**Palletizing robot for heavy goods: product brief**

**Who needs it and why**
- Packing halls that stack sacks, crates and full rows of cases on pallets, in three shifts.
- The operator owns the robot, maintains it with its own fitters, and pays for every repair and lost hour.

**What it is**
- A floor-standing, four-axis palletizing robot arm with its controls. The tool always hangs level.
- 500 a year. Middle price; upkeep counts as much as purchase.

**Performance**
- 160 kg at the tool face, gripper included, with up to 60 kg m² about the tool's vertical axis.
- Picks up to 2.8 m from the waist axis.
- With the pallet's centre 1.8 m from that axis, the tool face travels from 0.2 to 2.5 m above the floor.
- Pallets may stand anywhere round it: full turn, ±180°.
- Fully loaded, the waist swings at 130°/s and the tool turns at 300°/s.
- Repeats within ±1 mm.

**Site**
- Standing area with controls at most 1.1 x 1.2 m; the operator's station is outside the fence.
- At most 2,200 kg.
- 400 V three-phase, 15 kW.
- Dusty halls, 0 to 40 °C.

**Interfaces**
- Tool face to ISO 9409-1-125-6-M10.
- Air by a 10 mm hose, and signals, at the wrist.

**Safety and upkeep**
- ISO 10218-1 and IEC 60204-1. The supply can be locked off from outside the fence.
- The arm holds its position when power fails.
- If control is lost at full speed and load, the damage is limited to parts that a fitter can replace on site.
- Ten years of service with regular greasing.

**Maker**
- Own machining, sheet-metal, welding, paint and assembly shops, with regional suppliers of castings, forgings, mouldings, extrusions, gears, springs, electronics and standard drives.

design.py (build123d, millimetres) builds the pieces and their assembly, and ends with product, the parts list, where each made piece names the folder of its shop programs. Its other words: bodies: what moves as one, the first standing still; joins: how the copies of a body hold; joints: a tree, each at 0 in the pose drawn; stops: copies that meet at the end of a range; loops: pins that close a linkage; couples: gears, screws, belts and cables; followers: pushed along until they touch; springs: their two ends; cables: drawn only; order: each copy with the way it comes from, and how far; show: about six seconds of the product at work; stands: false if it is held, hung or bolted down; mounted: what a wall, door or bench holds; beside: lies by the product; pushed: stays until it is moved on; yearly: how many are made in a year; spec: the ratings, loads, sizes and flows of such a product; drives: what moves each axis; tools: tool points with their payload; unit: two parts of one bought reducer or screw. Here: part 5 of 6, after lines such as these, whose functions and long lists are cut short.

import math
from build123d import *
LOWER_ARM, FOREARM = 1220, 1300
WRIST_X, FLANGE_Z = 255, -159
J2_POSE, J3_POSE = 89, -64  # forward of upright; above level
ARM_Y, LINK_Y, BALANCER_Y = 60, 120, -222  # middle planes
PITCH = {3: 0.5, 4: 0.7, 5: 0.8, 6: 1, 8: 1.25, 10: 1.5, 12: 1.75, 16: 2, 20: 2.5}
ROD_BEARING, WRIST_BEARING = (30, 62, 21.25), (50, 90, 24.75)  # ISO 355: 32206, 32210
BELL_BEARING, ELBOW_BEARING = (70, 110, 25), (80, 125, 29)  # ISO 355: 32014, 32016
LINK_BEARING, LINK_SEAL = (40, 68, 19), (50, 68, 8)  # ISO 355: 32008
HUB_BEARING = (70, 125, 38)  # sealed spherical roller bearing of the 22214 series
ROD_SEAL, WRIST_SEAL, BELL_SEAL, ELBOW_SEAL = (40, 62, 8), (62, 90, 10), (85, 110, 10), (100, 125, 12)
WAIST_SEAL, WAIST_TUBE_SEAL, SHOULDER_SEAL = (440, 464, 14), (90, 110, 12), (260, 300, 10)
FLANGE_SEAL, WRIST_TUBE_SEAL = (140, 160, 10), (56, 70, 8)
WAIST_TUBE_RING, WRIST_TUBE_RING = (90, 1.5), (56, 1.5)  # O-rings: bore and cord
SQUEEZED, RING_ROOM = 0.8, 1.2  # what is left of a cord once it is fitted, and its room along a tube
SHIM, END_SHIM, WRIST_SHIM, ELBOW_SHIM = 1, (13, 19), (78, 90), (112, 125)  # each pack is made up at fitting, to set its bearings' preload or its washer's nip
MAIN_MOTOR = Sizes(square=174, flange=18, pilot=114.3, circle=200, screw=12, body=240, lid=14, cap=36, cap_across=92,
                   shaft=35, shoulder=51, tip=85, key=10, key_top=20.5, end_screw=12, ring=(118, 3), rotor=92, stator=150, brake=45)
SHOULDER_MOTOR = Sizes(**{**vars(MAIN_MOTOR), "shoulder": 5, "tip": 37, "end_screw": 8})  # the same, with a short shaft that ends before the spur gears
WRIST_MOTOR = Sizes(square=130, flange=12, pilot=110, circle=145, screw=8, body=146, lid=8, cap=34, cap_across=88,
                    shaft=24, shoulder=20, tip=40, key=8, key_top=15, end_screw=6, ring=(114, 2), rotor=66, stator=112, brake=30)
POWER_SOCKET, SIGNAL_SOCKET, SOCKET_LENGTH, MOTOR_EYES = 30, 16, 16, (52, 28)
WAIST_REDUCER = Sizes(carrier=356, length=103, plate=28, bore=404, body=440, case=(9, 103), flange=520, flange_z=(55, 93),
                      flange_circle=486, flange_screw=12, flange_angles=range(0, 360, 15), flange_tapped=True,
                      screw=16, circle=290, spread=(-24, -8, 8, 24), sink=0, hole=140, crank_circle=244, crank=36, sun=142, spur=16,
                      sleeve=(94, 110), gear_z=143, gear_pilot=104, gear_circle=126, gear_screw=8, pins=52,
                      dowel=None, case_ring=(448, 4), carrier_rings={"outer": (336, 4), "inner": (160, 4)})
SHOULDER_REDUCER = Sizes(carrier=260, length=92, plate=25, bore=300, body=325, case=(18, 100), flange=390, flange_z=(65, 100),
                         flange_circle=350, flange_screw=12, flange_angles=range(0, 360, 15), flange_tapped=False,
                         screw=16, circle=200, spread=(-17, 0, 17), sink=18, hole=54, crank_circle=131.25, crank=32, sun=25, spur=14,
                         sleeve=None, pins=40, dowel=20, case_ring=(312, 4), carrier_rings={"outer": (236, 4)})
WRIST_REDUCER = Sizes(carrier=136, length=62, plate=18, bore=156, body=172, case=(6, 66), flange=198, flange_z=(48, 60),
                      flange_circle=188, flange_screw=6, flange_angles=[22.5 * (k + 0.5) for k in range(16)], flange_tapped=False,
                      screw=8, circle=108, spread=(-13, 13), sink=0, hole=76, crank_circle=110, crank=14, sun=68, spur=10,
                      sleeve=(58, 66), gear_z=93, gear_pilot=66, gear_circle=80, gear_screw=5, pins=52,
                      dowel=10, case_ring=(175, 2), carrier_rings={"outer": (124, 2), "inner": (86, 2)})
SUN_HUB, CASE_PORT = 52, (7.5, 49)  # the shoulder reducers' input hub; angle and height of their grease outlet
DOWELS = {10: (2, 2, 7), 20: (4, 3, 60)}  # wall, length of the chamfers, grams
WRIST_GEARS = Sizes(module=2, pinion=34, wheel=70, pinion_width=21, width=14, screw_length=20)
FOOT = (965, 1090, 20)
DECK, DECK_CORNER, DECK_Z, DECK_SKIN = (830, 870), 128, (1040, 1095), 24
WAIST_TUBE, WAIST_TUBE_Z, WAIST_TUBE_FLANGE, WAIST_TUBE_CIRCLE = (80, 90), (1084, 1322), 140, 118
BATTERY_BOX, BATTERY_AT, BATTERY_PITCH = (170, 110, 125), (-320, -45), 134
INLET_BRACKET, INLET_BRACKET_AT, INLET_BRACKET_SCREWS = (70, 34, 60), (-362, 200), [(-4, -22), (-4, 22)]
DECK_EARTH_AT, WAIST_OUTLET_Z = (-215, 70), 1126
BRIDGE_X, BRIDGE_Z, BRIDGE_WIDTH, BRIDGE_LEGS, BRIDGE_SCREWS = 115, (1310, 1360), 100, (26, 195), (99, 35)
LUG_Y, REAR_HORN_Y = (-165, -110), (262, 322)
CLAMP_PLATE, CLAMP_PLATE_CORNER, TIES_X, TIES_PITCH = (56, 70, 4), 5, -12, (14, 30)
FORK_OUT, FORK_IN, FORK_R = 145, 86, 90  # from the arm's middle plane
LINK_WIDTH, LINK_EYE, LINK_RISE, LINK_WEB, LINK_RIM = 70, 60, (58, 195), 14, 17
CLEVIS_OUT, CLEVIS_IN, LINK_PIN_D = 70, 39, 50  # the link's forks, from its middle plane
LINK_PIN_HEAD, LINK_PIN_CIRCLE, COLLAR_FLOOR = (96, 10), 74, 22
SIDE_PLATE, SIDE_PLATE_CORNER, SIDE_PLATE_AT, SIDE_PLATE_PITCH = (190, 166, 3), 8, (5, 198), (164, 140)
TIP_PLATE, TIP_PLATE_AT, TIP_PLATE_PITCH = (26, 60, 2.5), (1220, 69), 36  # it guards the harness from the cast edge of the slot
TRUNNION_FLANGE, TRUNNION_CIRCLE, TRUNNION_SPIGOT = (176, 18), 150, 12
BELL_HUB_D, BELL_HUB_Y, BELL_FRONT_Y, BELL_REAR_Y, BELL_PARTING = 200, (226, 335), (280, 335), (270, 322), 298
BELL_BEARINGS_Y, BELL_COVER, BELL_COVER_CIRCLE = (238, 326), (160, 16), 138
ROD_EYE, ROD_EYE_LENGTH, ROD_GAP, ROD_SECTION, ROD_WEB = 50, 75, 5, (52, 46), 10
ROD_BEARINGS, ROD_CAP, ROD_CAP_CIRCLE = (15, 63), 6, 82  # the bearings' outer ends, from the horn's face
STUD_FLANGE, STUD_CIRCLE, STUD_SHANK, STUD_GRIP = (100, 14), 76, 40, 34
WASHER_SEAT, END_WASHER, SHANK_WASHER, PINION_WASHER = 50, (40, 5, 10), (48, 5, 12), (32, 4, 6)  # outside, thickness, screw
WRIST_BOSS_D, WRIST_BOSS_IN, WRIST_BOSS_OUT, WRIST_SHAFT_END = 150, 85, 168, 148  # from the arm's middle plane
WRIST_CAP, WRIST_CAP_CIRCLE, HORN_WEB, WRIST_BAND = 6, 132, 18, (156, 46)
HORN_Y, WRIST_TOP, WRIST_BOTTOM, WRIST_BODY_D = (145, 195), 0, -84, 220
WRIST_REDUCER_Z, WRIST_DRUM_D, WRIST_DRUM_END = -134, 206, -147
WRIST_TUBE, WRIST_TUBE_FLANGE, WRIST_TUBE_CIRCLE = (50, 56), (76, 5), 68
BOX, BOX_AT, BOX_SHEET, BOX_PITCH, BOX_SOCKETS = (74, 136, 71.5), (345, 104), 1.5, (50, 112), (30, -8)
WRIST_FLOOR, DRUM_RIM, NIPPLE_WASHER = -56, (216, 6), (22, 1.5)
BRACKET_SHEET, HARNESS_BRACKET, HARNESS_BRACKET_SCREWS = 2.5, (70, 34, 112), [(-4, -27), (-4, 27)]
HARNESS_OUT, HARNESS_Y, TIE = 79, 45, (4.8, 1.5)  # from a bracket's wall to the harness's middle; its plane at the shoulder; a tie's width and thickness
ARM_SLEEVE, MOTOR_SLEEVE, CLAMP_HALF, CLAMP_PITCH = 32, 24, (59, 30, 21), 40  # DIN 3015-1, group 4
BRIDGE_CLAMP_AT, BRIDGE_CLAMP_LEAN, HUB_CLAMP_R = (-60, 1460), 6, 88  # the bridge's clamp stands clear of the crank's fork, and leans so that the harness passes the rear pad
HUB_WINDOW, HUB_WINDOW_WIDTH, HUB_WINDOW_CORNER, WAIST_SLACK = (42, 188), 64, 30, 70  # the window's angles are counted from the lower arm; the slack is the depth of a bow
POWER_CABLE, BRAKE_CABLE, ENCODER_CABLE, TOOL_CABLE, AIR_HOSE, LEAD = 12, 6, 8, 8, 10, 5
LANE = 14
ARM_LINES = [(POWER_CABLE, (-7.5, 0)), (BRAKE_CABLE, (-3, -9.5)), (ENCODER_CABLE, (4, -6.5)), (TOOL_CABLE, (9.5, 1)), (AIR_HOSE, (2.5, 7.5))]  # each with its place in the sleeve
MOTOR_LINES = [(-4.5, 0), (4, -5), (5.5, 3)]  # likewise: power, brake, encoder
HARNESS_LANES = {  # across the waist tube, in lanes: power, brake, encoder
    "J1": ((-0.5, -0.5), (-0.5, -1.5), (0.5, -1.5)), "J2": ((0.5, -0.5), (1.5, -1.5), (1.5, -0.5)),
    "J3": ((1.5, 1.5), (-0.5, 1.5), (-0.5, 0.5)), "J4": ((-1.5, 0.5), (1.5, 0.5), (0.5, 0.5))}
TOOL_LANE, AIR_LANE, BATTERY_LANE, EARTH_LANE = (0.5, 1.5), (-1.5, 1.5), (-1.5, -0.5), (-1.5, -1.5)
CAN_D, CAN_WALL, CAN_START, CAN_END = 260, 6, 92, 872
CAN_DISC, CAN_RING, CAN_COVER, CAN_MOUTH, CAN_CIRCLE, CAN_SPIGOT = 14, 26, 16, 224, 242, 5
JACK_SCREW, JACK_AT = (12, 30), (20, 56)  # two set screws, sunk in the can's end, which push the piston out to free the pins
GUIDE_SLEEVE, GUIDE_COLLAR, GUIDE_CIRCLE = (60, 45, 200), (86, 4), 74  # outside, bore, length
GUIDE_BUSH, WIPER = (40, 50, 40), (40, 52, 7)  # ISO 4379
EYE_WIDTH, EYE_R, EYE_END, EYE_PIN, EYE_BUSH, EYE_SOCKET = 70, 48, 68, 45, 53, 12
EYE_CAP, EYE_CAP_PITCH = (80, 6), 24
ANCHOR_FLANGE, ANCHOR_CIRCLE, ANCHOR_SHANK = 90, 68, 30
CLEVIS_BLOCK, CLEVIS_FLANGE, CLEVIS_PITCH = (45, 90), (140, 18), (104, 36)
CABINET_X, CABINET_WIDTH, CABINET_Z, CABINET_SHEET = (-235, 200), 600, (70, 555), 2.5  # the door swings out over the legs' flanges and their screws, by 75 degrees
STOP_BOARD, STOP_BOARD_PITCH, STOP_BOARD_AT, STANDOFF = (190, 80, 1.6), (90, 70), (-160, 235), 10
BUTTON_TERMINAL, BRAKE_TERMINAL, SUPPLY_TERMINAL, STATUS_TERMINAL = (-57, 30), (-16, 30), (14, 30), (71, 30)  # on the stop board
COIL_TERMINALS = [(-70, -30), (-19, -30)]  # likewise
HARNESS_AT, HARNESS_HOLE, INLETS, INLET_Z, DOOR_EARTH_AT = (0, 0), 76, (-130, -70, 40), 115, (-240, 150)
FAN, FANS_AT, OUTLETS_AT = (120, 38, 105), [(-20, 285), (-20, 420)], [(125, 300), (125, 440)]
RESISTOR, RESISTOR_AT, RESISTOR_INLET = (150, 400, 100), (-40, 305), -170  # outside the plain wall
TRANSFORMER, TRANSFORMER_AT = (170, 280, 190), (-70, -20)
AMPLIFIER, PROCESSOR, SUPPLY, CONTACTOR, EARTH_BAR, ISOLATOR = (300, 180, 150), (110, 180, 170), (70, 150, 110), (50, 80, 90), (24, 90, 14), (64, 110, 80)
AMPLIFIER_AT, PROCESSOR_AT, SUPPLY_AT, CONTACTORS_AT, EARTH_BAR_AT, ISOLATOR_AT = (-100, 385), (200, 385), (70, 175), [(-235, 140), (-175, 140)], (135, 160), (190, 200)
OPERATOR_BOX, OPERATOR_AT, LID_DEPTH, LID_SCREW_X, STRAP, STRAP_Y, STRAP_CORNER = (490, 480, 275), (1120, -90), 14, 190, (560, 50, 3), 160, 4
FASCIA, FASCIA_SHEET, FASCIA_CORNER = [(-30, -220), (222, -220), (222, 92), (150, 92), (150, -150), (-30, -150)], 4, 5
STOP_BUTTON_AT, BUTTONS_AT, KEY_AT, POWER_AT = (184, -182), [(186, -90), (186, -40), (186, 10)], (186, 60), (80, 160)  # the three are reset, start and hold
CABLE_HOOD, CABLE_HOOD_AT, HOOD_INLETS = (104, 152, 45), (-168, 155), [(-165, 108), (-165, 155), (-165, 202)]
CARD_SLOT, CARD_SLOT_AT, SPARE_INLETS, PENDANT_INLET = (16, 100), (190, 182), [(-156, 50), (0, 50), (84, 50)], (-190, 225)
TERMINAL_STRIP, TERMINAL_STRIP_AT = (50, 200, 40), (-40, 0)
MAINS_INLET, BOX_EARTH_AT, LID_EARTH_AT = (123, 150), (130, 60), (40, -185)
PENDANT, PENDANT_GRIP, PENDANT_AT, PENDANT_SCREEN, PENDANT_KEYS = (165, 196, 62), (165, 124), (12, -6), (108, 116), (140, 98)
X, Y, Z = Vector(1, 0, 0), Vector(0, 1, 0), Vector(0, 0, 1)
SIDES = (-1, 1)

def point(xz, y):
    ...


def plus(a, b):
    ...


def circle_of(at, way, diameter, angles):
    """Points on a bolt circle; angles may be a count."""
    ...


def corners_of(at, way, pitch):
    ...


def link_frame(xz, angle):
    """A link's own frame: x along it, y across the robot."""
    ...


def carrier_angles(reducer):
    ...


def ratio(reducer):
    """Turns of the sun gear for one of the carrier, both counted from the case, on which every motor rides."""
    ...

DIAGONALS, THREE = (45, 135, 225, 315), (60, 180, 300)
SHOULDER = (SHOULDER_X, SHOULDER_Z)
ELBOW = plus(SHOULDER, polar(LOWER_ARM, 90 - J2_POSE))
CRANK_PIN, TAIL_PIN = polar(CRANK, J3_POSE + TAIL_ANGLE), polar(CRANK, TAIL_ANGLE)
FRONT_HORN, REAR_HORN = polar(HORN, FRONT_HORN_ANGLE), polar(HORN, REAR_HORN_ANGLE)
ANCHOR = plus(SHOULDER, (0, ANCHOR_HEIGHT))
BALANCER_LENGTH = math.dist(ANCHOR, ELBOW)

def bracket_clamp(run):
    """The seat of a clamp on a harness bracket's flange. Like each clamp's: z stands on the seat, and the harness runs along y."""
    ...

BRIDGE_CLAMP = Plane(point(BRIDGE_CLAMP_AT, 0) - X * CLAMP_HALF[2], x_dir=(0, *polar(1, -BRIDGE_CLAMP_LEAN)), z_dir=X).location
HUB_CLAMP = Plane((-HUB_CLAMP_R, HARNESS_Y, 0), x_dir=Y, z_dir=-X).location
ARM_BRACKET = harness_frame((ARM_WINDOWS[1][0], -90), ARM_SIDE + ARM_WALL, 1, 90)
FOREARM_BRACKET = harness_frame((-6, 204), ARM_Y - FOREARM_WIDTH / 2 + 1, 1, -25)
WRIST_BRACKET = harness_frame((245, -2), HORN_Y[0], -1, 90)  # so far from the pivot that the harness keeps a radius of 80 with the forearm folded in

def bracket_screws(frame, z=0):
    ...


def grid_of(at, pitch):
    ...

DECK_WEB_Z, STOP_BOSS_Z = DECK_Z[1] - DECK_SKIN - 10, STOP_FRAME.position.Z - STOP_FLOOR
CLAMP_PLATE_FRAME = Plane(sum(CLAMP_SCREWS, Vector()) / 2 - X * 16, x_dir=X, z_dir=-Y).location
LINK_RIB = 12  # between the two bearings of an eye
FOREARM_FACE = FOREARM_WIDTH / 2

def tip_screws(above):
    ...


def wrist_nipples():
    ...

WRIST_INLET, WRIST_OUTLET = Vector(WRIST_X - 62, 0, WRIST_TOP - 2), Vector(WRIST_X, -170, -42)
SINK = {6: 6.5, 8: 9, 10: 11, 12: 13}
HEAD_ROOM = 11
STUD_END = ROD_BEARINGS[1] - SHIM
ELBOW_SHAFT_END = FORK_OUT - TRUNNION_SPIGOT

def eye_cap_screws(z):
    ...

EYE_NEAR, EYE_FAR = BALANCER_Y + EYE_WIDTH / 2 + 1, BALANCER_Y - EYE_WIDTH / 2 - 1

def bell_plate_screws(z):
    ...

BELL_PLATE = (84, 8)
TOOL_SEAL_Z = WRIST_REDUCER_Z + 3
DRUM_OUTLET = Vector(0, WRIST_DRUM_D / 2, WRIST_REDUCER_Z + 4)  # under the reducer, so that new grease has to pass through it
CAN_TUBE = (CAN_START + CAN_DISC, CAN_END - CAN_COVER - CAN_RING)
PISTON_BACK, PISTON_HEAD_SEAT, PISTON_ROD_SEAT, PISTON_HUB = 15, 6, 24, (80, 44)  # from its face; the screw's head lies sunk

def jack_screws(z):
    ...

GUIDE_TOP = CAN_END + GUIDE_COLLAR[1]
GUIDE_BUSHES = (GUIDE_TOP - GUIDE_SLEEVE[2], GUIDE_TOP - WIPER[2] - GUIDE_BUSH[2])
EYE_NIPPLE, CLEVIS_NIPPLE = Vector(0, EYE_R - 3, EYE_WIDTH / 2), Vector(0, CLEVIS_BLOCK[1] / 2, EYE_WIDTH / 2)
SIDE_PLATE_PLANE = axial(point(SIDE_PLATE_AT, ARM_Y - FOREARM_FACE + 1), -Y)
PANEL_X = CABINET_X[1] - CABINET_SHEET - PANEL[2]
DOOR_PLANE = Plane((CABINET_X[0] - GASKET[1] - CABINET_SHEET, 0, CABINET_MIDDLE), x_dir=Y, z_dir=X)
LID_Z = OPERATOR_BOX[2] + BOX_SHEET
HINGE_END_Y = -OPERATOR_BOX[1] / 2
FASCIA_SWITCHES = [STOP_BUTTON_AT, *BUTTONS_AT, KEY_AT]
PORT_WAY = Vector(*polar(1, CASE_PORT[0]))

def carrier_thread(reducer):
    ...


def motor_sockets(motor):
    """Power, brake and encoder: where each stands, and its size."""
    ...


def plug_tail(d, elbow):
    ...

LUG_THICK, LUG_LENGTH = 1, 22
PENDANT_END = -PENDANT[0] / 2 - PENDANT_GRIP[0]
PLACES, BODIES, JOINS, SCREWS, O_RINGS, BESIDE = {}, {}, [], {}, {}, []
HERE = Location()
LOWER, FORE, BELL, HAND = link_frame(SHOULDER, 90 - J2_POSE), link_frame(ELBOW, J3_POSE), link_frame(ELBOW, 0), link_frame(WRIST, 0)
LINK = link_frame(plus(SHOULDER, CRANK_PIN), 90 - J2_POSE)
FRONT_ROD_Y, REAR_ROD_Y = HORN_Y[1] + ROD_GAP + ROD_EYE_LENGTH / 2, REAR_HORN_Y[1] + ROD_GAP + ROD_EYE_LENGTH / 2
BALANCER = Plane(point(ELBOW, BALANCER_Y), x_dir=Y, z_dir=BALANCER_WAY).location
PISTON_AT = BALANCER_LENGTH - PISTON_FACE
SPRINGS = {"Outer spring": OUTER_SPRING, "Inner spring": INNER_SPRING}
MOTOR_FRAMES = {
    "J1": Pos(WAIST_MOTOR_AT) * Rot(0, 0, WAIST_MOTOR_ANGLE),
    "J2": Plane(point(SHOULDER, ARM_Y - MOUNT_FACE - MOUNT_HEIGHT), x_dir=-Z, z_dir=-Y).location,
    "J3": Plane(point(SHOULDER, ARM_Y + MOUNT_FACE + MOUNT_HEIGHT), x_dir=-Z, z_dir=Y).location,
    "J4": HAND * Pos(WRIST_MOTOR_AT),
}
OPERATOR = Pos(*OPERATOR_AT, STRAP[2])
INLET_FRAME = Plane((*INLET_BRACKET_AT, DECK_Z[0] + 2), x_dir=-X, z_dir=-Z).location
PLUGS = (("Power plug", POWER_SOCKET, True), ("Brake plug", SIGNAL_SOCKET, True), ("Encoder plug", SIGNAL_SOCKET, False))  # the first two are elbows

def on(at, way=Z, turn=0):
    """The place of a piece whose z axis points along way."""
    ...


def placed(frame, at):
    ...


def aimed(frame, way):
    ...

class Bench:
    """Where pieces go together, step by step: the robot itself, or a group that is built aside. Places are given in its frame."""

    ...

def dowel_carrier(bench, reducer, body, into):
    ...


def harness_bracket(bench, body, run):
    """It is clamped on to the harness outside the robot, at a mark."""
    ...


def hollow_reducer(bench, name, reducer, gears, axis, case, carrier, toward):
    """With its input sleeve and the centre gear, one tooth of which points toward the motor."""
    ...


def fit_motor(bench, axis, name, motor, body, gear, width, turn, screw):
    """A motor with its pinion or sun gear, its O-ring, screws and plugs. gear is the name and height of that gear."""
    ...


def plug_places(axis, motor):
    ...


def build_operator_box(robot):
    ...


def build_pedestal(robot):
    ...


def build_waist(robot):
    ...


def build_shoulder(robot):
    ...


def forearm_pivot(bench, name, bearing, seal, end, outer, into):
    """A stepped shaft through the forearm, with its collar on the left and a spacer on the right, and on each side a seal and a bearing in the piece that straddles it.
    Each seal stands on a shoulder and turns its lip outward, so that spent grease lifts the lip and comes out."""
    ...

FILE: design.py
def build_elbow(robot):
    robot.put("Forearm", "forearm", FORE, X, 300)
    fore, near = robot.within(FORE), ARM_Y - FOREARM_FACE + 1
    forearm_pivot(fore, "Elbow", ELBOW_BEARING, ELBOW_SEAL, ELBOW_SHAFT_END, "lower arm", "Lower arm-1")
    cover = fore.aside()
    plate, inside = cover.put("Side plate", "forearm", SIDE_PLATE_PLANE.location), cover.within(FOREARM_BRACKET)
    inside.put("Clinch stud M5", "forearm", [Pos(p) for p in bracket_screws(HERE, -SIDE_PLATE[2])], -Z, into=plate)
    inside.mount("forearm bracket", harness_bracket(inside, "forearm", -1), Z, 30)
    inside.put("Lock nut M5", "forearm", [Pos(p) for p in bracket_screws(HERE, BRACKET_SHEET)])
    fore.mount("side plate", cover, -Y, 150)
    fore.screw(6, 12, "forearm", [point(p, near - SIDE_PLATE[2]) for p in grid_of(SIDE_PLATE_AT, SIDE_PLATE_PITCH)], -Y)
    fore.put("Tip plate", "forearm", Pos(point(TIP_PLATE_AT, ARM_Y)), X, 30)
    fore.screw(6, 12, "forearm", tip_screws(TIP_PLATE[2]), Z)
    for side, name in ((-1, "Balancer trunnion"), (1, "Bell trunnion")):
        fork = trunnion_bench(robot, side)
        fork.put(name, "lower arm")
        fork.screw(10, 25, "lower arm", circle_of((0, 0, TRUNNION_FLANGE[1] - SINK[10]), Z, TRUNNION_CIRCLE, 8), Z)


def trunnion_bench(robot, side):
    return robot.within(LOWER * on((LOWER_ARM, ARM_Y + side * FORK_OUT, 0), Y * side))


def build_link(robot):
    group, up = Bench(LINK), point(CRANK_PIN, 0).normalized()
    link = group.put("Drive link", "link")
    for x, fork in ((0, "crank"), (LOWER_ARM, "forearm")):
        for side in SIDES:
            eye = group.within(on((x, LINK_Y, 0), Y * side))
            eye.bearing("Link", Pos(0, 0, LINK_RIB / 2), ("link", link), (fork, None), Z)
            eye.put("Link seal", "link", on((0, 0, LINK_WIDTH / 2 - 1), -Z), into=link)
    robot.mount("drive link", group, up, 160)
    for frame, pin, fork in ((link_frame(SHOULDER, 0), CRANK_PIN, "crank"), (FORE, TAIL_PIN, "forearm")):
        eye = robot.within(frame * on(point(pin, LINK_Y + CLEVIS_OUT), -Y))
        eye.put("Link pin", fork, HERE, -Z, 130)
        eye.screw(6, 16, fork, circle_of((0, 0, SINK[6] - LINK_PIN_HEAD[1]), Z, LINK_PIN_CIRCLE, DIAGONALS), -Z)
        eye.put("End shim", fork, Pos(0, 0, 2 * CLEVIS_OUT - COLLAR_FLOOR - SHIM), Z, 55)
        eye.put("Link collar", fork, on((0, 0, 2 * CLEVIS_OUT), -Z), Z, 55)
        eye.screw(10, 35, fork, [(0, 0, 2 * CLEVIS_OUT - HEAD_ROOM)], Z)


def flanged_stud(horn, body):
    """On a bench whose z = 0 is the horn's face."""
    horn.put("Front stud", body)
    horn.screw(8, 25, body, circle_of((0, 0, -SINK[8]), Z, STUD_CIRCLE, 8), Z)


def drawn_stud(horn, body):
    seat_z = -STUD_GRIP - SHANK_WASHER[1]
    horn.put("Rear stud", body)
    horn.put("End shim", body, Pos(0, 0, -STUD_GRIP), -Z, 40)
    horn.put("Shank washer", body, Pos(0, 0, seat_z), -Z, 40)
    horn.screw(12, 30, body, [(0, 0, seat_z)], -Z)


def rod_with_bearings(name, body, frame, ends):
    group = Bench()
    rod = group.put(name, body, frame)
    for horn, carrier in ends:
        eye = group.within(horn)
        eye.bearing("Rod", on((0, 0, ROD_BEARINGS[0] + ROD_BEARING[2]), -Z), (body, rod), (carrier, None), -Z)
        eye.bearing("Rod", Pos(0, 0, ROD_BEARINGS[1] - ROD_BEARING[2]), (body, rod), (carrier, None), Z)
        eye.put("Rod seal", body, Pos(0, 0, ROD_GAP + 1), -Z, into=rod)
    return group


def close_eye(eye, body, carrier):
    face = ROD_GAP + ROD_EYE_LENGTH
    eye.put("End shim", carrier, Pos(0, 0, STUD_END), travel=30)
    eye.put("End washer", carrier, Pos(0, 0, ROD_BEARINGS[1]), travel=30)
    eye.screw(10, 25, carrier, [(0, 0, ROD_BEARINGS[1] + END_WASHER[1])], Z)
    eye.put("Rod cap", body, Pos(0, 0, face), travel=20)
    eye.screw(4, 16, body, circle_of((0, 0, face + ROD_CAP), Z, ROD_CAP_CIRCLE, DIAGONALS), Z)

def build_levelling(robot):
    """The front rod goes on the wrist first; the bell crank then slides on to its trunnion and into that rod at once."""
    wrist_horn, front_horn = HAND * on(point(FRONT_HORN, HORN_Y[1]), Y), BELL * on(point(FRONT_HORN, BELL_FRONT_Y[0]), -Y)
    post, rear_horn = on(point(plus(SHOULDER, REAR_HORN), REAR_HORN_Y[1]), Y), BELL * on(point(REAR_HORN, BELL_REAR_Y[1]), Y)
    frame = Pos(0, FRONT_ROD_Y, 0) * link_frame(plus(ELBOW, FRONT_HORN), J3_POSE)
    robot.mount("front rod", rod_with_bearings("Front rod", "front rod", frame, [(front_horn, "bell crank"), (wrist_horn, "wrist")]), Y, 90)
    close_eye(robot.within(wrist_horn * Rot(0, 0, -J3_POSE)), "front rod", "wrist")
    group = Bench()
    bell = group.put("Bell crank", "bell crank", BELL)
    hub = group.within(BELL * on((0, 0, 0), Y))
    hub.bearing("Bell", on((0, 0, BELL_BEARINGS_Y[0] + BELL_BEARING[2]), -Z), ("bell crank", bell), ("lower arm", None), -Z)
    hub.bearing("Bell", Pos(0, 0, BELL_BEARINGS_Y[1] - BELL_BEARING[2]), ("bell crank", bell), ("lower arm", None), Z)
    hub.put("Bell seal", "bell crank", Pos(0, 0, BELL_HUB_Y[0] + 1), -Z, into=bell)
    flanged_stud(group.within(front_horn), "bell crank")
    drawn_stud(group.within(rear_horn), "bell crank")
    robot.mount("bell crank", group, Y, 130)
    plate = trunnion_bench(robot, 1).within(Pos(0, 0, BELL_BEARINGS_Y[1] - ARM_Y - FORK_OUT))
    plate.put("End shim", "lower arm", [Pos(p) for p in bell_plate_screws(-SHIM)], travel=30)
    plate.put("Bell plate", "lower arm", travel=30)
    plate.screw(10, 25, "lower arm", bell_plate_screws(BELL_PLATE[1]), Z)
    cover = robot.within(BELL * on((0, BELL_HUB_Y[1], 0), Y))
    cover.put("Bell cover", "bell crank", travel=30)
    cover.screw(6, 20, "bell crank", circle_of((0, 0, BELL_COVER[1] - SINK[6]), Z, BELL_COVER_CIRCLE, 4), Z)
    close_eye(robot.within(front_horn * Rot(0, 0, J3_POSE)), "front rod", "bell crank")
    drawn_stud(robot.within(post), "turret")
    frame, ends = Pos(0, REAR_ROD_Y, 0) * link_frame(plus(SHOULDER, REAR_HORN), 90 - J2_POSE), [(post, "turret"), (rear_horn, "bell crank")]
    robot.mount("rear rod", rod_with_bearings("Rear rod", "rear rod", frame, ends), Y, 90)
    for horn, carrier in ends:
        close_eye(robot.within(horn * Rot(0, 0, J2_POSE - 90)), "rear rod", carrier)


def build_wrist(robot):
    reducer, group = WRIST_REDUCER, Bench(HAND)
    housing = group.put("Wrist housing", "wrist")
    axis = group.within(Pos(WRIST_X, 0, 0))
    axis.mount("wrist reducer", hollow_reducer(axis.within(Pos(0, 0, WRIST_REDUCER_Z)), "Wrist", reducer, WRIST_GEARS, "J4", "wrist", "flange", -90), -Z, 90)
    drum = axis.put("Wrist drum", "wrist", HERE, -Z)
    axis.put("Grease plug", "wrist", on(DRUM_OUTLET - Y, Y), Y, 25)
    axis.screw(reducer.flange_screw, 80, "wrist", circle_of((0, 0, WRIST_DRUM_END + SINK[6]), Z, reducer.flange_circle, reducer.flange_angles), -Z)
    axis.put("Flange seal", "wrist", Pos(0, 0, WRIST_DRUM_END + 1), -Z, into=drum)
    tool = axis.aside()
    flange = tool.put("Tool flange", "flange")
    tool.put("Wrist tube seal", "flange", Pos(0, 0, TOOL_SEAL_Z - WRIST_TUBE_SEAL[2]), into=flange)
    dowel_carrier(tool.within(Pos(0, 0, WRIST_REDUCER_Z)), reducer, "flange", flange)
    axis.mount("tool flange", tool, -Z, 40)
    axis.screw(reducer.screw, 30, "flange", circle_of((0, 0, FLANGE_Z + SINK[8]), Z, reducer.circle, carrier_angles(reducer)), -Z)
    axis.o_ring(WRIST_TUBE_RING, "wrist", Pos(0, 0, WRIST_TOP - RING_ROOM * WRIST_TUBE_RING[1] / 2), Z)
    axis.put("Wrist tube", "wrist", on((0, 0, WRIST_TOP), -Z), Z, 160)
    axis.screw(4, 12, "wrist", circle_of((0, 0, WRIST_TOP + WRIST_TUBE_FLANGE[1]), Z, WRIST_TUBE_CIRCLE, DIAGONALS), Z)
    inside = group.within(WRIST_BRACKET)
    inside.mount("wrist bracket", harness_bracket(inside, "wrist", -1), Z, 10)
    inside.screw(5, 30, "wrist", bracket_screws(HERE, -HORN_WEB), -Z)
    inside.put("Lock nut M5", "wrist", [Pos(p) for p in bracket_screws(HERE, BRACKET_SHEET)], travel=15)
    box, face = group.aside(), HORN_Y[0] - BOX[2]
    sockets = [(BOX_AT[0], face, BOX_AT[1] + z) for z in BOX_SOCKETS]
    box.put("Connector box", "wrist", on(point(BOX_AT, face), Y))
    for name, p in zip(("Box socket", "Air coupling"), sockets):
        box.put(name, "wrist", on(p, -Y), -Y)
    box.put("Socket nut", "wrist", [on(Vector(p) + Y * BOX_SHEET, Y) for p in sockets], Y)
    group.put("Box spacer", "wrist", [on(point(p, HORN_Y[0]), -Y) for p in grid_of(BOX_AT, BOX_PITCH)], -Y, 30)
    group.mount("connector box", box, -Y, 80)
    group.screw(4, 80, "wrist", [point(p, face) for p in grid_of(BOX_AT, BOX_PITCH)], -Y)
    flanged_stud(group.within(on(point(FRONT_HORN, HORN_Y[1]), Y)), "wrist")
    width = WRIST_GEARS.pinion_width
    fit_motor(group, "J4", "Wrist motor", WRIST_MOTOR, "wrist", ("Wrist pinion", -WRIST_MOTOR.shoulder - width), width, 90 + 180 / WRIST_GEARS.pinion, 25)
    group.put("Nipple washer", "wrist", [Pos(p) for p in wrist_nipples()], travel=25)
    group.put("Grease nipple", "wrist", [Pos(p) for p in (*(p + Z * NIPPLE_WASHER[1] for p in wrist_nipples()), WRIST_INLET)], travel=25)
    group.put("Grease plug", "wrist", on(WRIST_OUTLET, -Y), -Y, 25)
    robot.mount("wrist", group, X, 200)
    hand = robot.within(HAND)
    forearm_pivot(hand, "Wrist", WRIST_BEARING, WRIST_SEAL, WRIST_SHAFT_END, "wrist", housing)
    for side in SIDES:
        cap = hand.within(on((0, ARM_Y + side * WRIST_BOSS_OUT, 0), Y * side))
        cap.put("Wrist cap", "wrist", travel=40)
        cap.screw(5, 16, "wrist", circle_of((0, 0, WRIST_CAP), Z, WRIST_CAP_CIRCLE, DIAGONALS), Z)


def build_balancer(robot):
    """Cover, springs and piston go on to the rod in a press, with a forked spacer between eye and cover that carries the springs until the can is on.
    The jack screws then hold the eyes 960 apart, as the pins are with the lower arm upright. Once it is pinned on they are turned back 6 mm and locked;
    in service they unload the pins in the same way."""
    group, eye_frame = Bench(BALANCER), lambda z, way: Plane((-EYE_WIDTH / 2, 0, z), x_dir=way, z_dir=X).location
    group.put("Piston rod", "piston", Pos(0, 0, PISTON_AT + PISTON_ROD_SEAT))
    group.put("Rod stud", "piston", Pos(0, 0, BALANCER_LENGTH - EYE_END + EYE_SOCKET + 26))
    eye = group.put("Rod eye", "piston", eye_frame(BALANCER_LENGTH, -Z))
    group.put("Eye bush", "piston", eye_frame(BALANCER_LENGTH, -Z), -X, into=eye)
    group.within(eye_frame(BALANCER_LENGTH, -Z)).put("Grease nipple", "piston", on(EYE_NIPPLE, Y), Y, 25)
    cover = group.aside()
    cover.put("Can cover", "can")
    sleeve = cover.put("Guide sleeve", "can", travel=220)
    cover.screw(4, 12, "can", circle_of((0, 0, GUIDE_TOP), Z, GUIDE_CIRCLE, 8), Z)
    for side, z in zip(SIDES, GUIDE_BUSHES):
        cover.put("Guide bush", "can", Pos(0, 0, z), Z * side, into=sleeve)
    cover.put("Rod wiper", "can", Pos(0, 0, GUIDE_TOP - WIPER[2]), into=sleeve)
    group.mount("can cover", cover, -Z, 480)
    for name, spring in SPRINGS.items():
        group.put(name, "can", Pos(0, 0, PISTON_AT + spring.step), -Z, 480)
    group.put("Piston", "piston", Pos(0, 0, PISTON_AT), -Z)
    group.screw(20, 50, "piston", [(0, 0, PISTON_AT + PISTON_HEAD_SEAT)], -Z)
    can, clevis = group.aside(), group.aside()
    tube = can.put("Can tube", "can")
    can.put("Can end", "can", HERE, -Z, into=tube, join="weld")
    can.put("Can ring", "can", into=tube, join="weld")
    flange = clevis.put("Clevis flange", "can")
    block = clevis.put("Clevis block", "can", eye_frame(0, Z), -Z, into=flange, join="weld")
    clevis.put("Eye bush", "can", eye_frame(0, Z), -X, into=block)
    clevis.within(eye_frame(0, Z)).put("Grease nipple", "can", on(CLEVIS_NIPPLE, Y), Y, 25)
    can.mount("clevis", clevis, -Z, 40)
    can.screw(12, 35, "can", corners_of((0, 0, CAN_START - CLEVIS_FLANGE[1]), Z, CLEVIS_PITCH), -Z)
    can.put("Jack screw", "can", [on(p, -Z) for p in jack_screws(CAN_TUBE[0] + CAN_SPIGOT - 2 - JACK_SCREW[1])], -Z, 180)
    group.mount("can", can, -Z, 500)
    group.screw(8, 30, "can", circle_of((0, 0, CAN_END), Z, CAN_CIRCLE, 8), Z)
    lug = robot.within(on(point(ANCHOR, LUG_Y[0]), -Y))
    lug.put("Anchor pin", "turret")
    lug.screw(8, 25, "turret", circle_of((0, 0, LUG_Y[0] - EYE_NEAR - SINK[8]), Z, ANCHOR_CIRCLE, 8), Z)
    robot.mount("balancer", group, -Y, 90)
    for pin, body in ((lug.within(Pos(0, 0, LUG_Y[0] - EYE_FAR)), "turret"), (trunnion_bench(robot, -1).within(Pos(0, 0, ARM_Y - FORK_OUT - EYE_FAR)), "lower arm")):
        pin.put("Eye cap", body, travel=20)
        pin.screw(8, 20, body, eye_cap_screws(EYE_CAP[1]), Z)


ROBOT = Bench()
for build in (build_pedestal, build_waist, build_shoulder, build_elbow, build_link, build_wrist, build_levelling, build_balancer, build_operator_box):
    build(ROBOT)


# ================================================================ cables
# Rails:  400 V 3~ 22 A   mains, through the operator box's main switch, which locks the robot off from outside the fence, then through the cabinet's isolator and breaker to the transformer
#         200 V 3~ 43 A   transformer and its fuses, in cores of 6 mm2 through both contactors in series to the servo amplifier; one phase pair feeds the 24 V supply
#         24 V 10 A       supply, to the processor, the stop board, the fans and the amplifier's logic
#         24 V 5 A        stop board, through its fuse and both its relays, to the amplifier's brake outputs, which have no other feed
#         6 V             four D cells and their fuse, to the encoders' back-up input on the amplifier
# Earth: from the main switch's earth terminal to the operator box's shell and lid, and by the mains cable's core to the isolator's; from that to the earth bar on the cabinet's panel, and from there one lead each to door, transformer, amplifier and deck.
#        Turret and wrist are earthed by the fourth core of the motors' power cables, and the braking resistor by a core of its own cable.
# Motors J1, J2, J3 (36 A, 90 A peak; 194 V at top speed) and J4 (11 A, 28 A peak): one amplifier channel each, by a power cable of 4 x 4 mm2 for 90 C and the power plug.
# Brakes (24 V, 4.7 A together, shut without power): one amplifier output each, by the brake cable and plug.
# Encoders (5 V, serial): one amplifier input each, by the encoder cable and plug.
# Stop chain: two channels, each through the box's stop button, the pendant's, and the fence's switch, or with the key at "teach" the pendant's enabling switch in the fence's place.
#        Either channel drops both contactors and the brakes' feed, and tells amplifier and processor. Only a press and release of reset brings them back; the processor's
#        enable contact then closes the contactors. Reset has no feed until both relays and both contactors have opened, so a press while the robot runs stores nothing.
#        With the key at "auto" it is the box's button. At "teach" it is the pendant's reset key, which the teacher presses with the enabling switch held, wherever he stands.
# Pendant, card slot, start, hold and key: by the data cable to the processor.
# Gripper: eight inputs and outputs of the processor by the tool cable to the connector box, and air by a hose from the coupling under the deck.
# Heat: braking gives 0.9 kW, and 1.5 at the fastest cycle, to the resistor outside the cabinet. Two fans draw 120 m3/h through the louvres and their mat,
#        and out through two filters, which takes the other 700 W away at 17 K.
# Every cable has two cores or more, except the earth leads; those that move are robot cables, made to be twisted and to flex at 6 diameters.
# The harness is held at the cabinet and over the waist tube, and its bow between them is 25 longer than the straight way, of which a half turn takes 6.
# The wrist's five lines go on as a round bundle in sleeves, and five clamps grip each of them: on the bridge, on the lower arm's hub, and in lower arm, forearm and wrist.
AMPLIFIER_FRONT, PROCESSOR_FRONT, SUPPLY_FRONT, CONTACTOR_FRONT, EARTH_FRONT, ISOLATOR_FRONT = (PANEL_X - size[2] for size in (AMPLIFIER, PROCESSOR, SUPPLY, CONTACTOR, EARTH_BAR, ISOLATOR))
BOARD_FACE = PANEL_X + CABINET_SHEET - STANDOFF - STOP_BOARD[2]
TRANSFORMER_TOP = CABINET_Z[0] + CABINET_SHEET + TRANSFORMER[2]


def by(body, at, way, frame=HERE):
    return [body, placed(frame, at), aimed(frame, Vector(*way).normalized())]


def cable(d, points, finish="black rubber"):
    return {"d": d, "finish": finish, "through": points}


def fixed_cable(d, *points, finish="black rubber"):
    return cable(d, [by("pedestal", *p) for p in points], finish)


def out_of_cabinet(lane):
    return [((LANE * lane[0], LANE * lane[1], CABINET_Z[1] + z), Z) for z in (-20, 30)]


def up_the_waist(lane):
    u, v = (LANE * k for k in lane)
    return [*(by("pedestal", *p) for p in out_of_cabinet(lane)), by("pedestal", (u + WAIST_SLACK, v, (CABINET_Z[1] + DECK_Z[0]) / 2), Z), by("pedestal", (u, v, WAIST_TUBE_Z[0] - 40), Z),
            *(by("turret", (u, v, BRIDGE_Z[1] + z), Z) for z in (-30, 6))]


def from_amplifier(lane):
    y = AMPLIFIER_AT[0] + 60 + 40 * lane[1] + 9 * lane[0]
    return [by("pedestal", (AMPLIFIER_FRONT, y, 345 - 14 * lane[0]), -X), by("pedestal", (LANE * lane[0] - 34, 0.8 * y, 410), (0, 0.2, 1)), *up_the_waist(lane)]


def into_plug(axis, k):
    motor, body = (WRIST_MOTOR, "wrist") if axis == "J4" else (MAIN_MOTOR, "turret")
    tail, way = plug_tail(*PLUGS[k][1:])
    return by(body, tail, -way, MOTOR_FRAMES[axis] * plug_places(axis, motor)[k])


def in_bundle(points, at, across=Y):
    """The way of one line beside the middle of its sleeve."""
    return [[body, placed(HERE, Vector(p) + across * at[0] + Vector(way).cross(across) * at[1]), way] for body, p, way in points]


def clamped(body, frame):
    return [by(body, (0, s * CLAMP_HALF[1] / 2, CLAMP_HALF[2]), Y, frame) for s in SIDES]


ARM_CLAMPS = [clamped("turret", BRIDGE_CLAMP), clamped("lower arm", LOWER * HUB_CLAMP), clamped("lower arm", LOWER * ARM_BRACKET * bracket_clamp(1)),
              clamped("forearm", FORE * FOREARM_BRACKET * bracket_clamp(-1)), clamped("wrist", HAND * WRIST_BRACKET * bracket_clamp(-1))]
# Between the clamps: a bow of 650, which keeps a radius of 3.5 diameters as it follows the hub round; under the hub's boss into the lower arm;
# under the elbow shaft; and through the forearm. The waves in both arms are the slack that elbow and wrist take up. The last sleeve ends short of the tip.
ARM_RUNS = [[by("turret", (0, 23, 1700), (0.9, 0.1, 1)), by("lower arm", (-150, HARNESS_Y, 148), (1, 0, -1.3), LOWER)],
            [by("lower arm", (0, HARNESS_Y, -HUB_CLAMP_R - CLAMP_HALF[2]), X, LOWER)],
            [by("lower arm", (740, ARM_Y, 4), X, LOWER), by("lower arm", (925, ARM_Y, -112), (1, 0, 0.14), LOWER), by("lower arm", (1075, ARM_Y, -80), X, LOWER),
             by("forearm", (60, ARM_Y, 29), (-0.45, 0, 1), FORE)],
            [by("forearm", (x, ARM_Y + y, z), (1, 0, slope), FORE)
             for x, y, z, slope in ((170, 0, 256, -0.05), (340, 0, 226, -0.3), (550, 40, 112, -0.27), (750, -40, 116, -0.27), (950, 30, 28, -0.2), (1120, 0, -2, -0.1))]]
OVER_THE_WRIST = by("forearm", (1266, ARM_Y, 32), (0.3, 0, 1), FORE)
MOTOR_ARCH = [by("turret", (26, -44, 1470), (0, -0.2, 1)), by("turret", (30, -56, 1560), (0.05, -0.1, 1)), by("turret", (59, -102, 1616), (29, -46, 0)),
              *(by("turret", (TIES_X, s * (TIES_PITCH[1] / 2 + 3), -MOTOR_SLEEVE / 2), -Y, CLAMP_PLATE_FRAME) for s in SIDES[::-1])]


def along_the_arms(line):
    points = [p for clamp, run in zip(ARM_CLAMPS, ARM_RUNS) for p in clamp + run]
    return in_bundle([*points, OVER_THE_WRIST, *ARM_CLAMPS[-1]], ARM_LINES[line][1])


def sleeves():
    """Woven sleeves, which carry no current."""
    ends = [clamp[:1] for clamp in ARM_CLAMPS[1:-1]] + [[]]
    return [*(cable(ARM_SLEEVE, [clamp[1], *run, *end], "black plastic") for clamp, run, end in zip(ARM_CLAMPS, ARM_RUNS, ends)), cable(MOTOR_SLEEVE, MOTOR_ARCH, "orange rubber")]


def motor_cables(axis):
    ways = {
        "J1": lambda k: [by("turret", (20 + 14 * k, -90, 1450 - 13 * k), (0.3, -1, 0.1)), by("turret", (26 + 13 * k, -230, 1400), (-0.3, -1, -0.7)),
                         *([by("turret", (-70, -310, 1330), (-1, -0.1, 0.2))], [], [by("turret", (-100, -305, 1480), (-0.5, 0, 1)), by("turret", (-178, -268, 1580), (-0.2, 0.3, 1))])[k]],
        "J2": lambda k: [*in_bundle(MOTOR_ARCH, MOTOR_LINES[k], Vector(46, 29, 0).normalized()), by("turret", (112, -192 - 11 * k, 1432), (0.5, -0.6, -0.7)),
                         by("turret", (225, (-350, -240, -400)[k], 1372 - 10 * k), (1, (-0.5, 0, -0.6)[k], 0))],
        "J3": lambda k: [by("turret", (-72, 40, 1432 - 14 * k), -X), by("turret", (13 * k - 150, 38, 1358), -Z),  # between the tie bracket and the crank's fork
                         by("turret", (13 * k - 146, 84, 1316), Y),  # low, under the crank's sweep
                         by("turret", (14 * k - 40, 250, 1325), (1, 0.9, 0)), by("turret", (225, (480, 365, 525)[k], 1372 - 10 * k), (1, (0.5, 0, 0.5)[k], 0))],
        "J4": lambda k: [*along_the_arms(k), by("wrist", ((322, 36, 48), (324, -8, 32), (338, 32, 46))[k], ((1, -0.9, 0.4), (0.4, -1, 0.1), (1, -0.5, 1))[k], HAND),
                         *([], [], [by("wrist", (412, -55, 146), (0, -1, 0.6), HAND)])[k]],
    }
    return [cable(d, [*from_amplifier(HARNESS_LANES[axis][k]), *ways[axis](k), into_plug(axis, k)]) for k, d in enumerate((POWER_CABLE, BRAKE_CABLE, ENCODER_CABLE))]


def gripper_lines():
    x, y = BOX_AT[0], HORN_Y[0] - BOX[2] + 22
    under = [[((308, 92, 13), (1, 0.7, -0.3)), ((x + 4, 137, 50), (0.1, 0.2, 1))], [((306, 82, 24), (0.8, 1, -0.3)), ((x - 8, 133, 56), (0.3, 0, 1))]]
    into_box = lambda k: [*along_the_arms(3 + k), *(by("wrist", *p, HAND) for p in under[k]), by("wrist", (x, y, BOX_AT[1] + BOX_SOCKETS[k]), -Y, HAND)]
    tool = [by("pedestal", (PROCESSOR_FRONT, PROCESSOR_AT[0], 360), -X), by("pedestal", (-40, 90, 420), (0, -1, 0.6)), *up_the_waist(TOOL_LANE)]
    air = [by("pedestal", (INLET_BRACKET[1] / 2 - 22, 0, INLET_BRACKET[2] - 22), -X, INLET_FRAME), by("pedestal", (-190, 150, 930), (1, -0.6, -0.7)),
           by("pedestal", (-70, 56, 880), (1, -0.7, 0)), *up_the_waist(AIR_LANE)[3:]]
    return [cable(TOOL_CABLE, tool + into_box(0)), cable(AIR_HOSE, air + into_box(1), "white plastic")]


def on_board(y, z):
    return BOARD_FACE - 8, STOP_BOARD_AT[0] + y, STOP_BOARD_AT[1] + z


def on_processor(y, z):
    return PROCESSOR_FRONT, PROCESSOR_AT[0] + y, PROCESSOR_AT[1] + z

def cabinet_cables():
    wall = -CABINET_WIDTH / 2
    (first, low), (second, _) = CONTACTORS_AT
    top = lambda x, y: (x, y, TRANSFORMER_TOP)
    supply = lambda y, z: (SUPPLY_FRONT, SUPPLY_AT[0] + y, SUPPLY_AT[1] + z)
    amplifier = lambda y, z: (AMPLIFIER_FRONT, AMPLIFIER_AT[0] + y, AMPLIFIER_AT[1] + z)
    isolator = lambda y, z: (ISOLATOR_FRONT, ISOLATOR_AT[0] + y, ISOLATOR_AT[1] + z)
    fan = lambda k: (FANS_AT[k][0] - 54, wall + CABINET_SHEET + FAN[1], FANS_AT[k][1] - 30)
    earth = lambda k, *points: fixed_cable(LEAD, ((EARTH_FRONT, EARTH_BAR_AT[0], EARTH_BAR_AT[1] + 13 * k), -X), *points, finish="#9bbd2c rubber")
    return [
        fixed_cable(POWER_CABLE, (isolator(0, 30), -X), ((-50, 170, 265), (-1, -0.4, 0.5)), ((-105, 132, 312), (-0.7, -1, 0)), (top(-130, 90), -Z)),
        fixed_cable(POWER_CABLE, (top(-70, -140), Z), ((-50, -190, 312), (0.4, -1, 0)), ((0, first, 215), (0.4, 0, -1)), ((CONTACTOR_FRONT, first, low + 26), X)),
        fixed_cable(10, ((CONTACTOR_FRONT, first, low - 26), -X), ((CONTACTOR_FRONT - 32, (first + second) / 2, low - 26), Y), ((CONTACTOR_FRONT, second, low - 26), X)),
        fixed_cable(POWER_CABLE, ((CONTACTOR_FRONT, second - 8, low + 26), -X), ((-25, -186, 255), Z), (amplifier(-90, -73), X)),
        fixed_cable(10, (amplifier(130, -20), -X), ((-50, 120, 335), (-0.5, 1, -0.5)), ((RESISTOR_INLET, 225, 170), (0, 0.3, -1)), *(((RESISTOR_INLET, y - wall, INLET_Z), Y) for y in (-20, 30)),
                    ((RESISTOR_AT[0] - RESISTOR[0] / 2, RESISTOR[2] - 25 - wall, INLET_Z), X)),
        fixed_cable(LEAD, (top(-20, 60), Z), ((10, 57, 288), X), (supply(-16, 58), X)),
        fixed_cable(LEAD, (supply(16, 58), -X), ((14, 135, 280), (-0.7, 1, 0.5)), ((-25, 205, 300), (0, 1, 0.3)), (on_processor(28, -75), X)),
        fixed_cable(LEAD, (supply(-16, 30), -X), ((48, 10, 215), -Y), ((100, -110, 255), (0.6, -1, 0.3)), (on_board(*SUPPLY_TERMINAL), X)),
        fixed_cable(LEAD, (supply(16, 30), -X), ((30, 95, 250), (-0.6, 0, 1)), ((-60, 40, 325), (-0.5, -1, 0)), ((-100, -150, 290), (0, -1, -0.4)), (fan(0), -Y)),
        fixed_cable(LEAD, (fan(0), Y), ((FANS_AT[0][0] - 54, -225, 320), Z), (fan(1), -Y)),
        fixed_cable(LEAD, (on_processor(-28, -75), -X), ((-25, 100, 305), -Y), (amplifier(125, -77), X)),
        fixed_cable(LEAD, (on_board(*BRAKE_TERMINAL), -X), ((50, -165, 268), -X), ((2, -150, 290), Z), (amplifier(-40, -73), X)),
        fixed_cable(LEAD, (on_board(*STATUS_TERMINAL), -X), ((60, -40, 272), (-0.6, 1, 0)), ((-15, 140, 290), (-0.3, 1, 0.3)), (on_processor(0, -60), X)),
        *(fixed_cable(LEAD, (on_board(*at), -X), ((130, y, 204), (-1, 0, -0.1)), ((110, y, low + CONTACTOR[1] / 2), -Z)) for at, y in zip(COIL_TERMINALS, (first, second))),
        fixed_cable(LEAD, (amplifier(60, 60), -X), *out_of_cabinet(BATTERY_LANE), ((-80, -25, 760), (-0.4, -0.1, 1)), ((BATTERY_AT[0] + BATTERY_BOX[0] / 2, BATTERY_AT[1], STOP_BOSS_Z - 62), -X)),
        earth(-2, ((85, 138, 140), (-1, 0.3, 0.3)), ((66, 158, 158), (0, 1, 1)), (isolator(-20, -22), X)),
        earth(-1, ((-60, 150, 140), -X), ((-205, 100, 150), (-0.2, -1, 0)), ((-215, -120, 150), -Y), ((DOOR_PLANE.origin.X + CABINET_SHEET + 3.5, DOOR_EARTH_AT[0] + LUG_LENGTH, DOOR_EARTH_AT[1]), -Y)),
        earth(0, ((70, 125, 160), (-1, -0.4, 0)), ((TRANSFORMER_AT[0] + TRANSFORMER[0] / 2, 105, 160), -X)),
        earth(1, ((60, 122, 215), (-0.5, -0.3, 1)), ((8, 55, 305), (-0.3, -0.8, 0.6)), (amplifier(125, -60), X)),
        earth(2, ((90, 132, 235), (-0.6, -0.1, 1)), ((-70, 60, 300), (-0.4, -0.6, 1)), *out_of_cabinet(EARTH_LANE), ((-115, 20, 940), (-0.2, 0.2, 1)),
              ((DECK_EARTH_AT[0] + LUG_LENGTH, DECK_EARTH_AT[1], DECK_Z[0] + 2 - 3.5), -X)),
    ]


def operator_cables():
    """The mains; the switched mains, the data cable and the stop chain's to the cabinet; the pendant's cable; a lead from the terminal strip to each control; two earth leads."""
    wall, side = -CABINET_WIDTH / 2, -OPERATOR_BOX[0] / 2
    inside = lambda at, way: (placed(OPERATOR, at), way)
    strip = lambda x, y: (*plus(TERMINAL_STRIP_AT, (x, y)), BOX_SHEET + TERMINAL_STRIP[2])
    switch = lambda x, y: (*plus(POWER_AT, (x, y)), BOX_SHEET + ISOLATOR[2])
    earth = lambda *points: fixed_cable(LEAD, *(inside(*p) for p in points), finish="#9bbd2c rubber")

    def to_box(k, *last):
        (x, z), apart = HOOD_INLETS[k], 14 * k
        return [*(((INLETS[k], wall + y, INLET_Z), -Y) for y in (20, -30)), ((130, -392 + apart, 84), (1, 0.1, -0.2)), ((250, -300 + apart, 60), (0.7, 1, -0.2)),
                ((470, -212 + apart, FOOT[2] + 7), X), ((640, -270 + apart, 7), (1, -0.5, 0)), inside((side - 40, HINGE_END_Y - 38, z - 10), (1, 0, 0.3)), inside((x - 36, HINGE_END_Y - 37, z), X),
                *(inside((x, HINGE_END_Y + y, z), Y) for y in (-8, 35)), *(inside(*p) for p in last)]
    controls = [(*at, LID_Z + FASCIA_SHEET - 45) for at in FASCIA_SWITCHES]
    terminal = MAINS_INLET[0] - POWER_AT[0]
    return [
        fixed_cable(POWER_CABLE, *(inside(*p) for p in (((MAINS_INLET[0], 260 - HINGE_END_Y, 4), -Y), *((point(MAINS_INLET, y - HINGE_END_Y), -Y) for y in (35, -18)), (switch(terminal, 0), -Z)))),
        fixed_cable(POWER_CABLE, ((ISOLATOR_FRONT, ISOLATOR_AT[0], ISOLATOR_AT[1] - 30), -X), ((-110, 190, 115), (-1, -0.1, -0.2)), ((-195, 110, 100), -Y), ((-195, -170, 110), -Y),
                    *to_box(0, ((-90, 90, 150), (0.7, 1, 0)), (switch(-terminal, 0), -Z))),
        fixed_cable(ENCODER_CABLE, (on_processor(0, -40), -X), ((-120, 110, 350), (-0.6, -1, 0)), ((-140, -160, 290), (0.2, -0.7, -1)), ((INLETS[1], -225, 160), (0.2, -0.4, -1)), *to_box(1, (strip(-12, -75), -Z))),
        fixed_cable(ENCODER_CABLE, (on_board(*BUTTON_TERMINAL), -X), ((75, -245, 245), (-1, -0.2, -0.8)), ((INLETS[2], -250, 150), -Z), *to_box(2, (strip(-12, -55), -Z)), finish="orange rubber"),
        earth((switch(0, -22), Z), ((150, 100, 70), (1, -0.6, -1)), ((BOX_EARTH_AT[0] + LUG_LENGTH, BOX_EARTH_AT[1], BOX_SHEET + 3.5), -X)),
        earth((switch(-18, -22), Z), ((70, -60, 60), -Y), ((100, -190, 160), Z), ((LID_EARTH_AT[0] + LUG_LENGTH, LID_EARTH_AT[1], LID_Z - BOX_SHEET - 3.5), -X)),
        fixed_cable(ENCODER_CABLE, *(inside(*p) for p in (((PENDANT_AT[0] + PENDANT_END, PENDANT_AT[1], LID_Z + 30), -X), ((side - 85, -100, 255), (-0.2, -1, -0.4)),
                                                          *(((side + x, *PENDANT_INLET), X) for x in (-32, 20)), (strip(-12, -20), -Z)))),
        fixed_cable(LEAD, inside((CARD_SLOT_AT[0], HINGE_END_Y + BOX_SHEET + 90, CARD_SLOT_AT[1] - 40), Y), inside(strip(12, -75), -Z)),
        *(fixed_cable(LEAD, inside(strip(12, 22 * k - 50), Z), inside(at, (1, 0, 0.2))) for k, at in enumerate(controls)),
    ]


# ================================================================ lists of pieces
YELLOW, GREY, BLACK, BLACKENED, BRIGHT = "#f2cf12 paint", "#3b3d40 paint", "black paint", "blackened steel", "steel"
STEEL, TOUGH_STEEL, SHEET, C45, ALLOY_STEEL, GEAR_STEEL, SPRING_STEEL = "mild steel S235", "structural steel S355", "steel DC01", "steel C45", "alloy steel 42CrMo4", "case-hardening steel 16MnCr5", "spring steel"
GREY_IRON, DUCTILE, CAST_ALLOY, BAR_ALLOY, BRONZE = "cast iron", "ductile iron", "aluminium A356", "aluminium 6061-T6", "phosphor bronze"
MADE = {
    (STEEL, GREY): ["Foot plate", "Stop block", "Rail"],
    (TOUGH_STEEL, GREY): ["Stop lever"],
    (C45, GREY): ["Stop cover"],
    (GREY_IRON, GREY): ["Leg", "Deck"],
    (GREY_IRON, BLACK): ["Waist seat"],
    (DUCTILE, YELLOW): ["Turret", "Lower arm", "Crank", "Drive link", "Bell crank", "Rod eye"],
    (GREY_IRON, YELLOW): ["Motor mount"],
    (CAST_ALLOY, YELLOW): ["Forearm", "Front rod", "Rear rod", "Wrist housing"],
    (ALLOY_STEEL, YELLOW): ["Link pin", "Front stud"],
    (C45, BRIGHT): ["Link collar", "Elbow spacer", "Wrist spacer"],
    (ALLOY_STEEL, BLACKENED): ["Rear stud", "Anchor pin", "Stop dog"],
    (C45, BLACKENED): ["End washer", "Shank washer", "Pinion washer", "Balancer trunnion", "Bell trunnion", "Bell plate", "Tool flange", "Piston", "Stop post", "Waist tube", "Wrist tube"],
    (STEEL, BLACKENED): ["Rod cap", "Wrist cap", "Bell cover", "Eye cap"],
    (ALLOY_STEEL, BRIGHT): ["Elbow shaft", "Wrist shaft", "Hub pin"],
    (GEAR_STEEL, BRIGHT): ["Waist gear", "Wrist gear", "Waist pinion", "Wrist pinion"],
    (BAR_ALLOY, YELLOW): ["Wrist drum"],
    (STEEL, YELLOW): ["Can tube", "Can end", "Can ring", "Can cover", "Clevis block", "Clevis flange", "Clamp plate", "Tip plate", "Guide sleeve"],
    (STEEL, BLACK): ["Fascia"],
    (BRONZE, BRONZE): ["Eye bush"],
    (C45, "chrome"): ["Piston rod"],
    (SPRING_STEEL, BLACKENED): ["Outer spring", "Inner spring"],
    (SHEET, YELLOW): ["Side plate", "Connector box", "Tie bracket", "Harness bracket", "Harness bridge"],
    (SHEET, GREY): ["Cabinet shell", "Fan side", "Plain side", "Door", "Panel", "Louvre cover", "Inlet bracket", "Operator shell", "Hinge end", "Lock end", "Cable hood", "Wall strap"],
    (SHEET, "#c9cbc6 paint"): ["Operator lid"],
    ("FR4", "green plastic"): ["Stop board"],
}


def bought(name, finish, material, grams, threads=None):
    return {"bought": name, "finish": finish, "material": material, "grams": grams, **({"threads": threads} if threads else {})}


def thread(male, d, start, end, pitch=None):
    return {"male": male, "d": d, "pitch": pitch or PITCH[d], "from": placed(HERE, start), "to": placed(HERE, end)}


def tapped_holes(points, m, start, end):
    return [thread(False, m, (p.X, p.Y, start), (p.X, p.Y, end)) for p in points]


def reducer_pieces(name, reducer, sold_as, grams):
    """grams: case, carrier, main bearing, disc, crankshaft, sun gear, and the sleeve's bearing or the seal."""
    circle = lambda d, angles: circle_of((0, 0, 0), Z, d, angles)
    parts = ["reducer " + part for part in ("case", "carrier", "bearing", "disc", "crankshaft")]
    parts += ["reducer sleeve", "sleeve bearing"] if reducer.sleeve else ["reducer sun", "reducer seal"]
    port = reducer is SHOULDER_REDUCER and [thread(False, 10, *(PORT_WAY * d / 2 + Z * CASE_PORT[1] for d in (reducer.body, reducer.bore)))]
    threads = {"reducer case": port or reducer.flange_tapped and tapped_holes(circle(reducer.flange_circle, reducer.flange_angles), reducer.flange_screw, *reducer.flange_z[::-1]),
               "reducer carrier": not reducer.sink and tapped_holes(circle(reducer.circle, carrier_angles(reducer)), reducer.screw, 0, carrier_thread(reducer)),
               "reducer sleeve": reducer.sleeve and tapped_holes(circle(reducer.gear_circle, 6), reducer.gear_screw, reducer.gear_z, reducer.gear_z - 1.8 * reducer.gear_screw)}
    return {f"{name} {part}": bought(sold_as, BLACK if part.endswith(("case", "seal")) else BRIGHT, "rubber NBR" if part.endswith("seal") else ALLOY_STEEL, g, threads.get(part))
            for part, g in zip(parts, grams)}


def motor_pieces(name, motor, sold_as, grams):
    """grams: housing, stator, rotor, bearing, brake, encoder, cap; a screw's head has 1."""
    necks = [thread(True, d, at + X * SOCKET_LENGTH, at, 1.5) for at, d in motor_sockets(motor)]
    parts = {"housing": ("#17181a paint", CAST_ALLOY, necks[:2]), "stator": ("copper", STEEL, None),
             "rotor": (BRIGHT, C45, [thread(False, motor.end_screw, (0, 0, -motor.tip), (0, 0, 2.4 * motor.end_screw - motor.tip))]),
             "bearing": (BRIGHT, "bearing steel 100Cr6", None), "brake": (BLACKENED, STEEL, None), "encoder": ("black plastic", "PBT-GF30", None), "cap": ("#c8202a plastic", "PBT-GF30", necks[2:]),
             "screw": (BLACKENED, ALLOY_STEEL, None)}
    return {f"{name} {part}": bought(sold_as, finish, material, g, threads) for (part, (finish, material, threads)), g in zip(parts.items(), (*grams, 1))}


MAIN_SERVO = "AC servo motor 200 V 5.5 kW, 30 N m and 36 A at stall, 4000 rpm, with 24 V brake and absolute encoder"
BEARINGS = {"Rod": ("32206", 290), "Link": ("32008", 270), "Wrist": ("32210", 610), "Bell": ("32014", 840), "Elbow": ("32016", 1270)}
SEALS = {"Rod": (ROD_SEAL, 20), "Link": (LINK_SEAL, 20), "Wrist": (WRIST_SEAL, 45), "Bell": (BELL_SEAL, 55), "Elbow": (ELBOW_SEAL, 75), "Waist": (WAIST_SEAL, 420),
         "Waist tube": (WAIST_TUBE_SEAL, 55), "Flange": (FLANGE_SEAL, 75), "Wrist tube": (WRIST_TUBE_SEAL, 16)}
BOUGHT = {
    **{name: {"bought": f"ISO4762 M{m}x{length}"} for name, (m, length) in SCREWS.items()},  # class 12.9 unless their step says otherwise, each set to its torque with medium thread-locker
    **{name: {"bought": "ORING {:g}x{:g}".format(*ring)} for name, ring in O_RINGS.items()},  # NBR
    **{f"Dowel {d}": bought(f"slotted spring pin ISO 8752 {d}x{2 * d}", BLACKENED, "spring steel", grams) for d, (_, _, grams) in DOWELS.items()},
    **{f"Clinch {part} M{m}": {"bought": size.format(m)} for part, size in (("nut", "CLINCH M{}"), ("stud", "STUD M{}x12")) for m in (5, 6)},
    **{f"Lock nut M{m}": {"bought": f"ISO7040 M{m}"} for m in (5, 6)},
    **{name: bought("shim pack {}x{}x{}".format(*size, SHIM), BRIGHT, SHEET, grams)
       for name, size, grams in (("End shim", END_SHIM, 1), ("Wrist shim", WRIST_SHIM, 12), ("Elbow shim", ELBOW_SHIM, 19))},
    **reducer_pieces("Waist", WAIST_REDUCER, f"hollow cycloidal reducer {ratio(WAIST_REDUCER):g}:1, 4900 N m", (38000, 40000, 3600, 9500, 1400, 3600, 230)),
    **reducer_pieces("Shoulder", SHOULDER_REDUCER, f"cycloidal reducer {ratio(SHOULDER_REDUCER):g}:1, 4400 N m, 7000 N m tilting", (17000, 16500, 1300, 4600, 1000, 360, 150)),
    **reducer_pieces("Wrist", WRIST_REDUCER, f"hollow cycloidal reducer {ratio(WRIST_REDUCER):g}:1, 490 N m", (3100, 3400, 250, 700, 130, 780, 80)),
    **motor_pieces("Main motor", MAIN_MOTOR, MAIN_SERVO, (5200, 10500, 7200, 400, 4300, 150, 850)),
    **motor_pieces("Shoulder motor", SHOULDER_MOTOR, MAIN_SERVO + ", short shaft", (5200, 10500, 6700, 400, 4300, 150, 850)),
    **motor_pieces("Wrist motor", WRIST_MOTOR, "AC servo motor 200 V 1.8 kW, 9 N m and 11 A at stall, 4000 rpm, with 24 V brake and absolute encoder", (1900, 3600, 2200, 200, 1600, 150, 450)),
    **{f"{name} bearing {ring}": bought(f"taper roller bearing ISO 355 {number}", BRIGHT, "bearing steel 100Cr6", round(grams * share))
       for name, (number, grams) in BEARINGS.items() for ring, share in (("cup", 0.35), ("cone", 0.65))},
    **{f"Hub bearing {ring}": bought("sealed spherical roller bearing {}x{}x{}".format(*HUB_BEARING), BRIGHT, "bearing steel 100Cr6", grams) for ring, grams in (("cup", 600), ("cone", 1200))},
    "Guide bush": bought("self-lubricating bush with graphite plugs {}x{}x{}".format(*GUIDE_BUSH), BRONZE, BRONZE, 210),
    "Rod wiper": bought("rod wiper {}x{}x{} NBR".format(*WIPER), "black rubber", "rubber NBR", 15),
    **{f"{name} seal": bought("radial lip seal {}x{}x{} NBR".format(*size), "black rubber", "rubber NBR", grams) for name, (size, grams) in SEALS.items()},
    **{name: bought(f"keyed circular plug, {rating}", "#2a2c2a paint", BAR_ALLOY, grams, [thread(False, d, (0, 0, 0), (0, 0, SOCKET_LENGTH), 1.5)])
       for (name, d, _), rating, grams in zip(PLUGS, ("elbow, 4 poles 500 V 46 A, 100 A peak", "elbow, 2 poles 5 A", "straight, 10 poles"), (150, 35, 25))},
    "Grease nipple": bought("grease nipple DIN 71412 A M6", "zinc steel", STEEL, 4, [thread(True, 6, (0, 0, 0), (0, 0, -6))]),
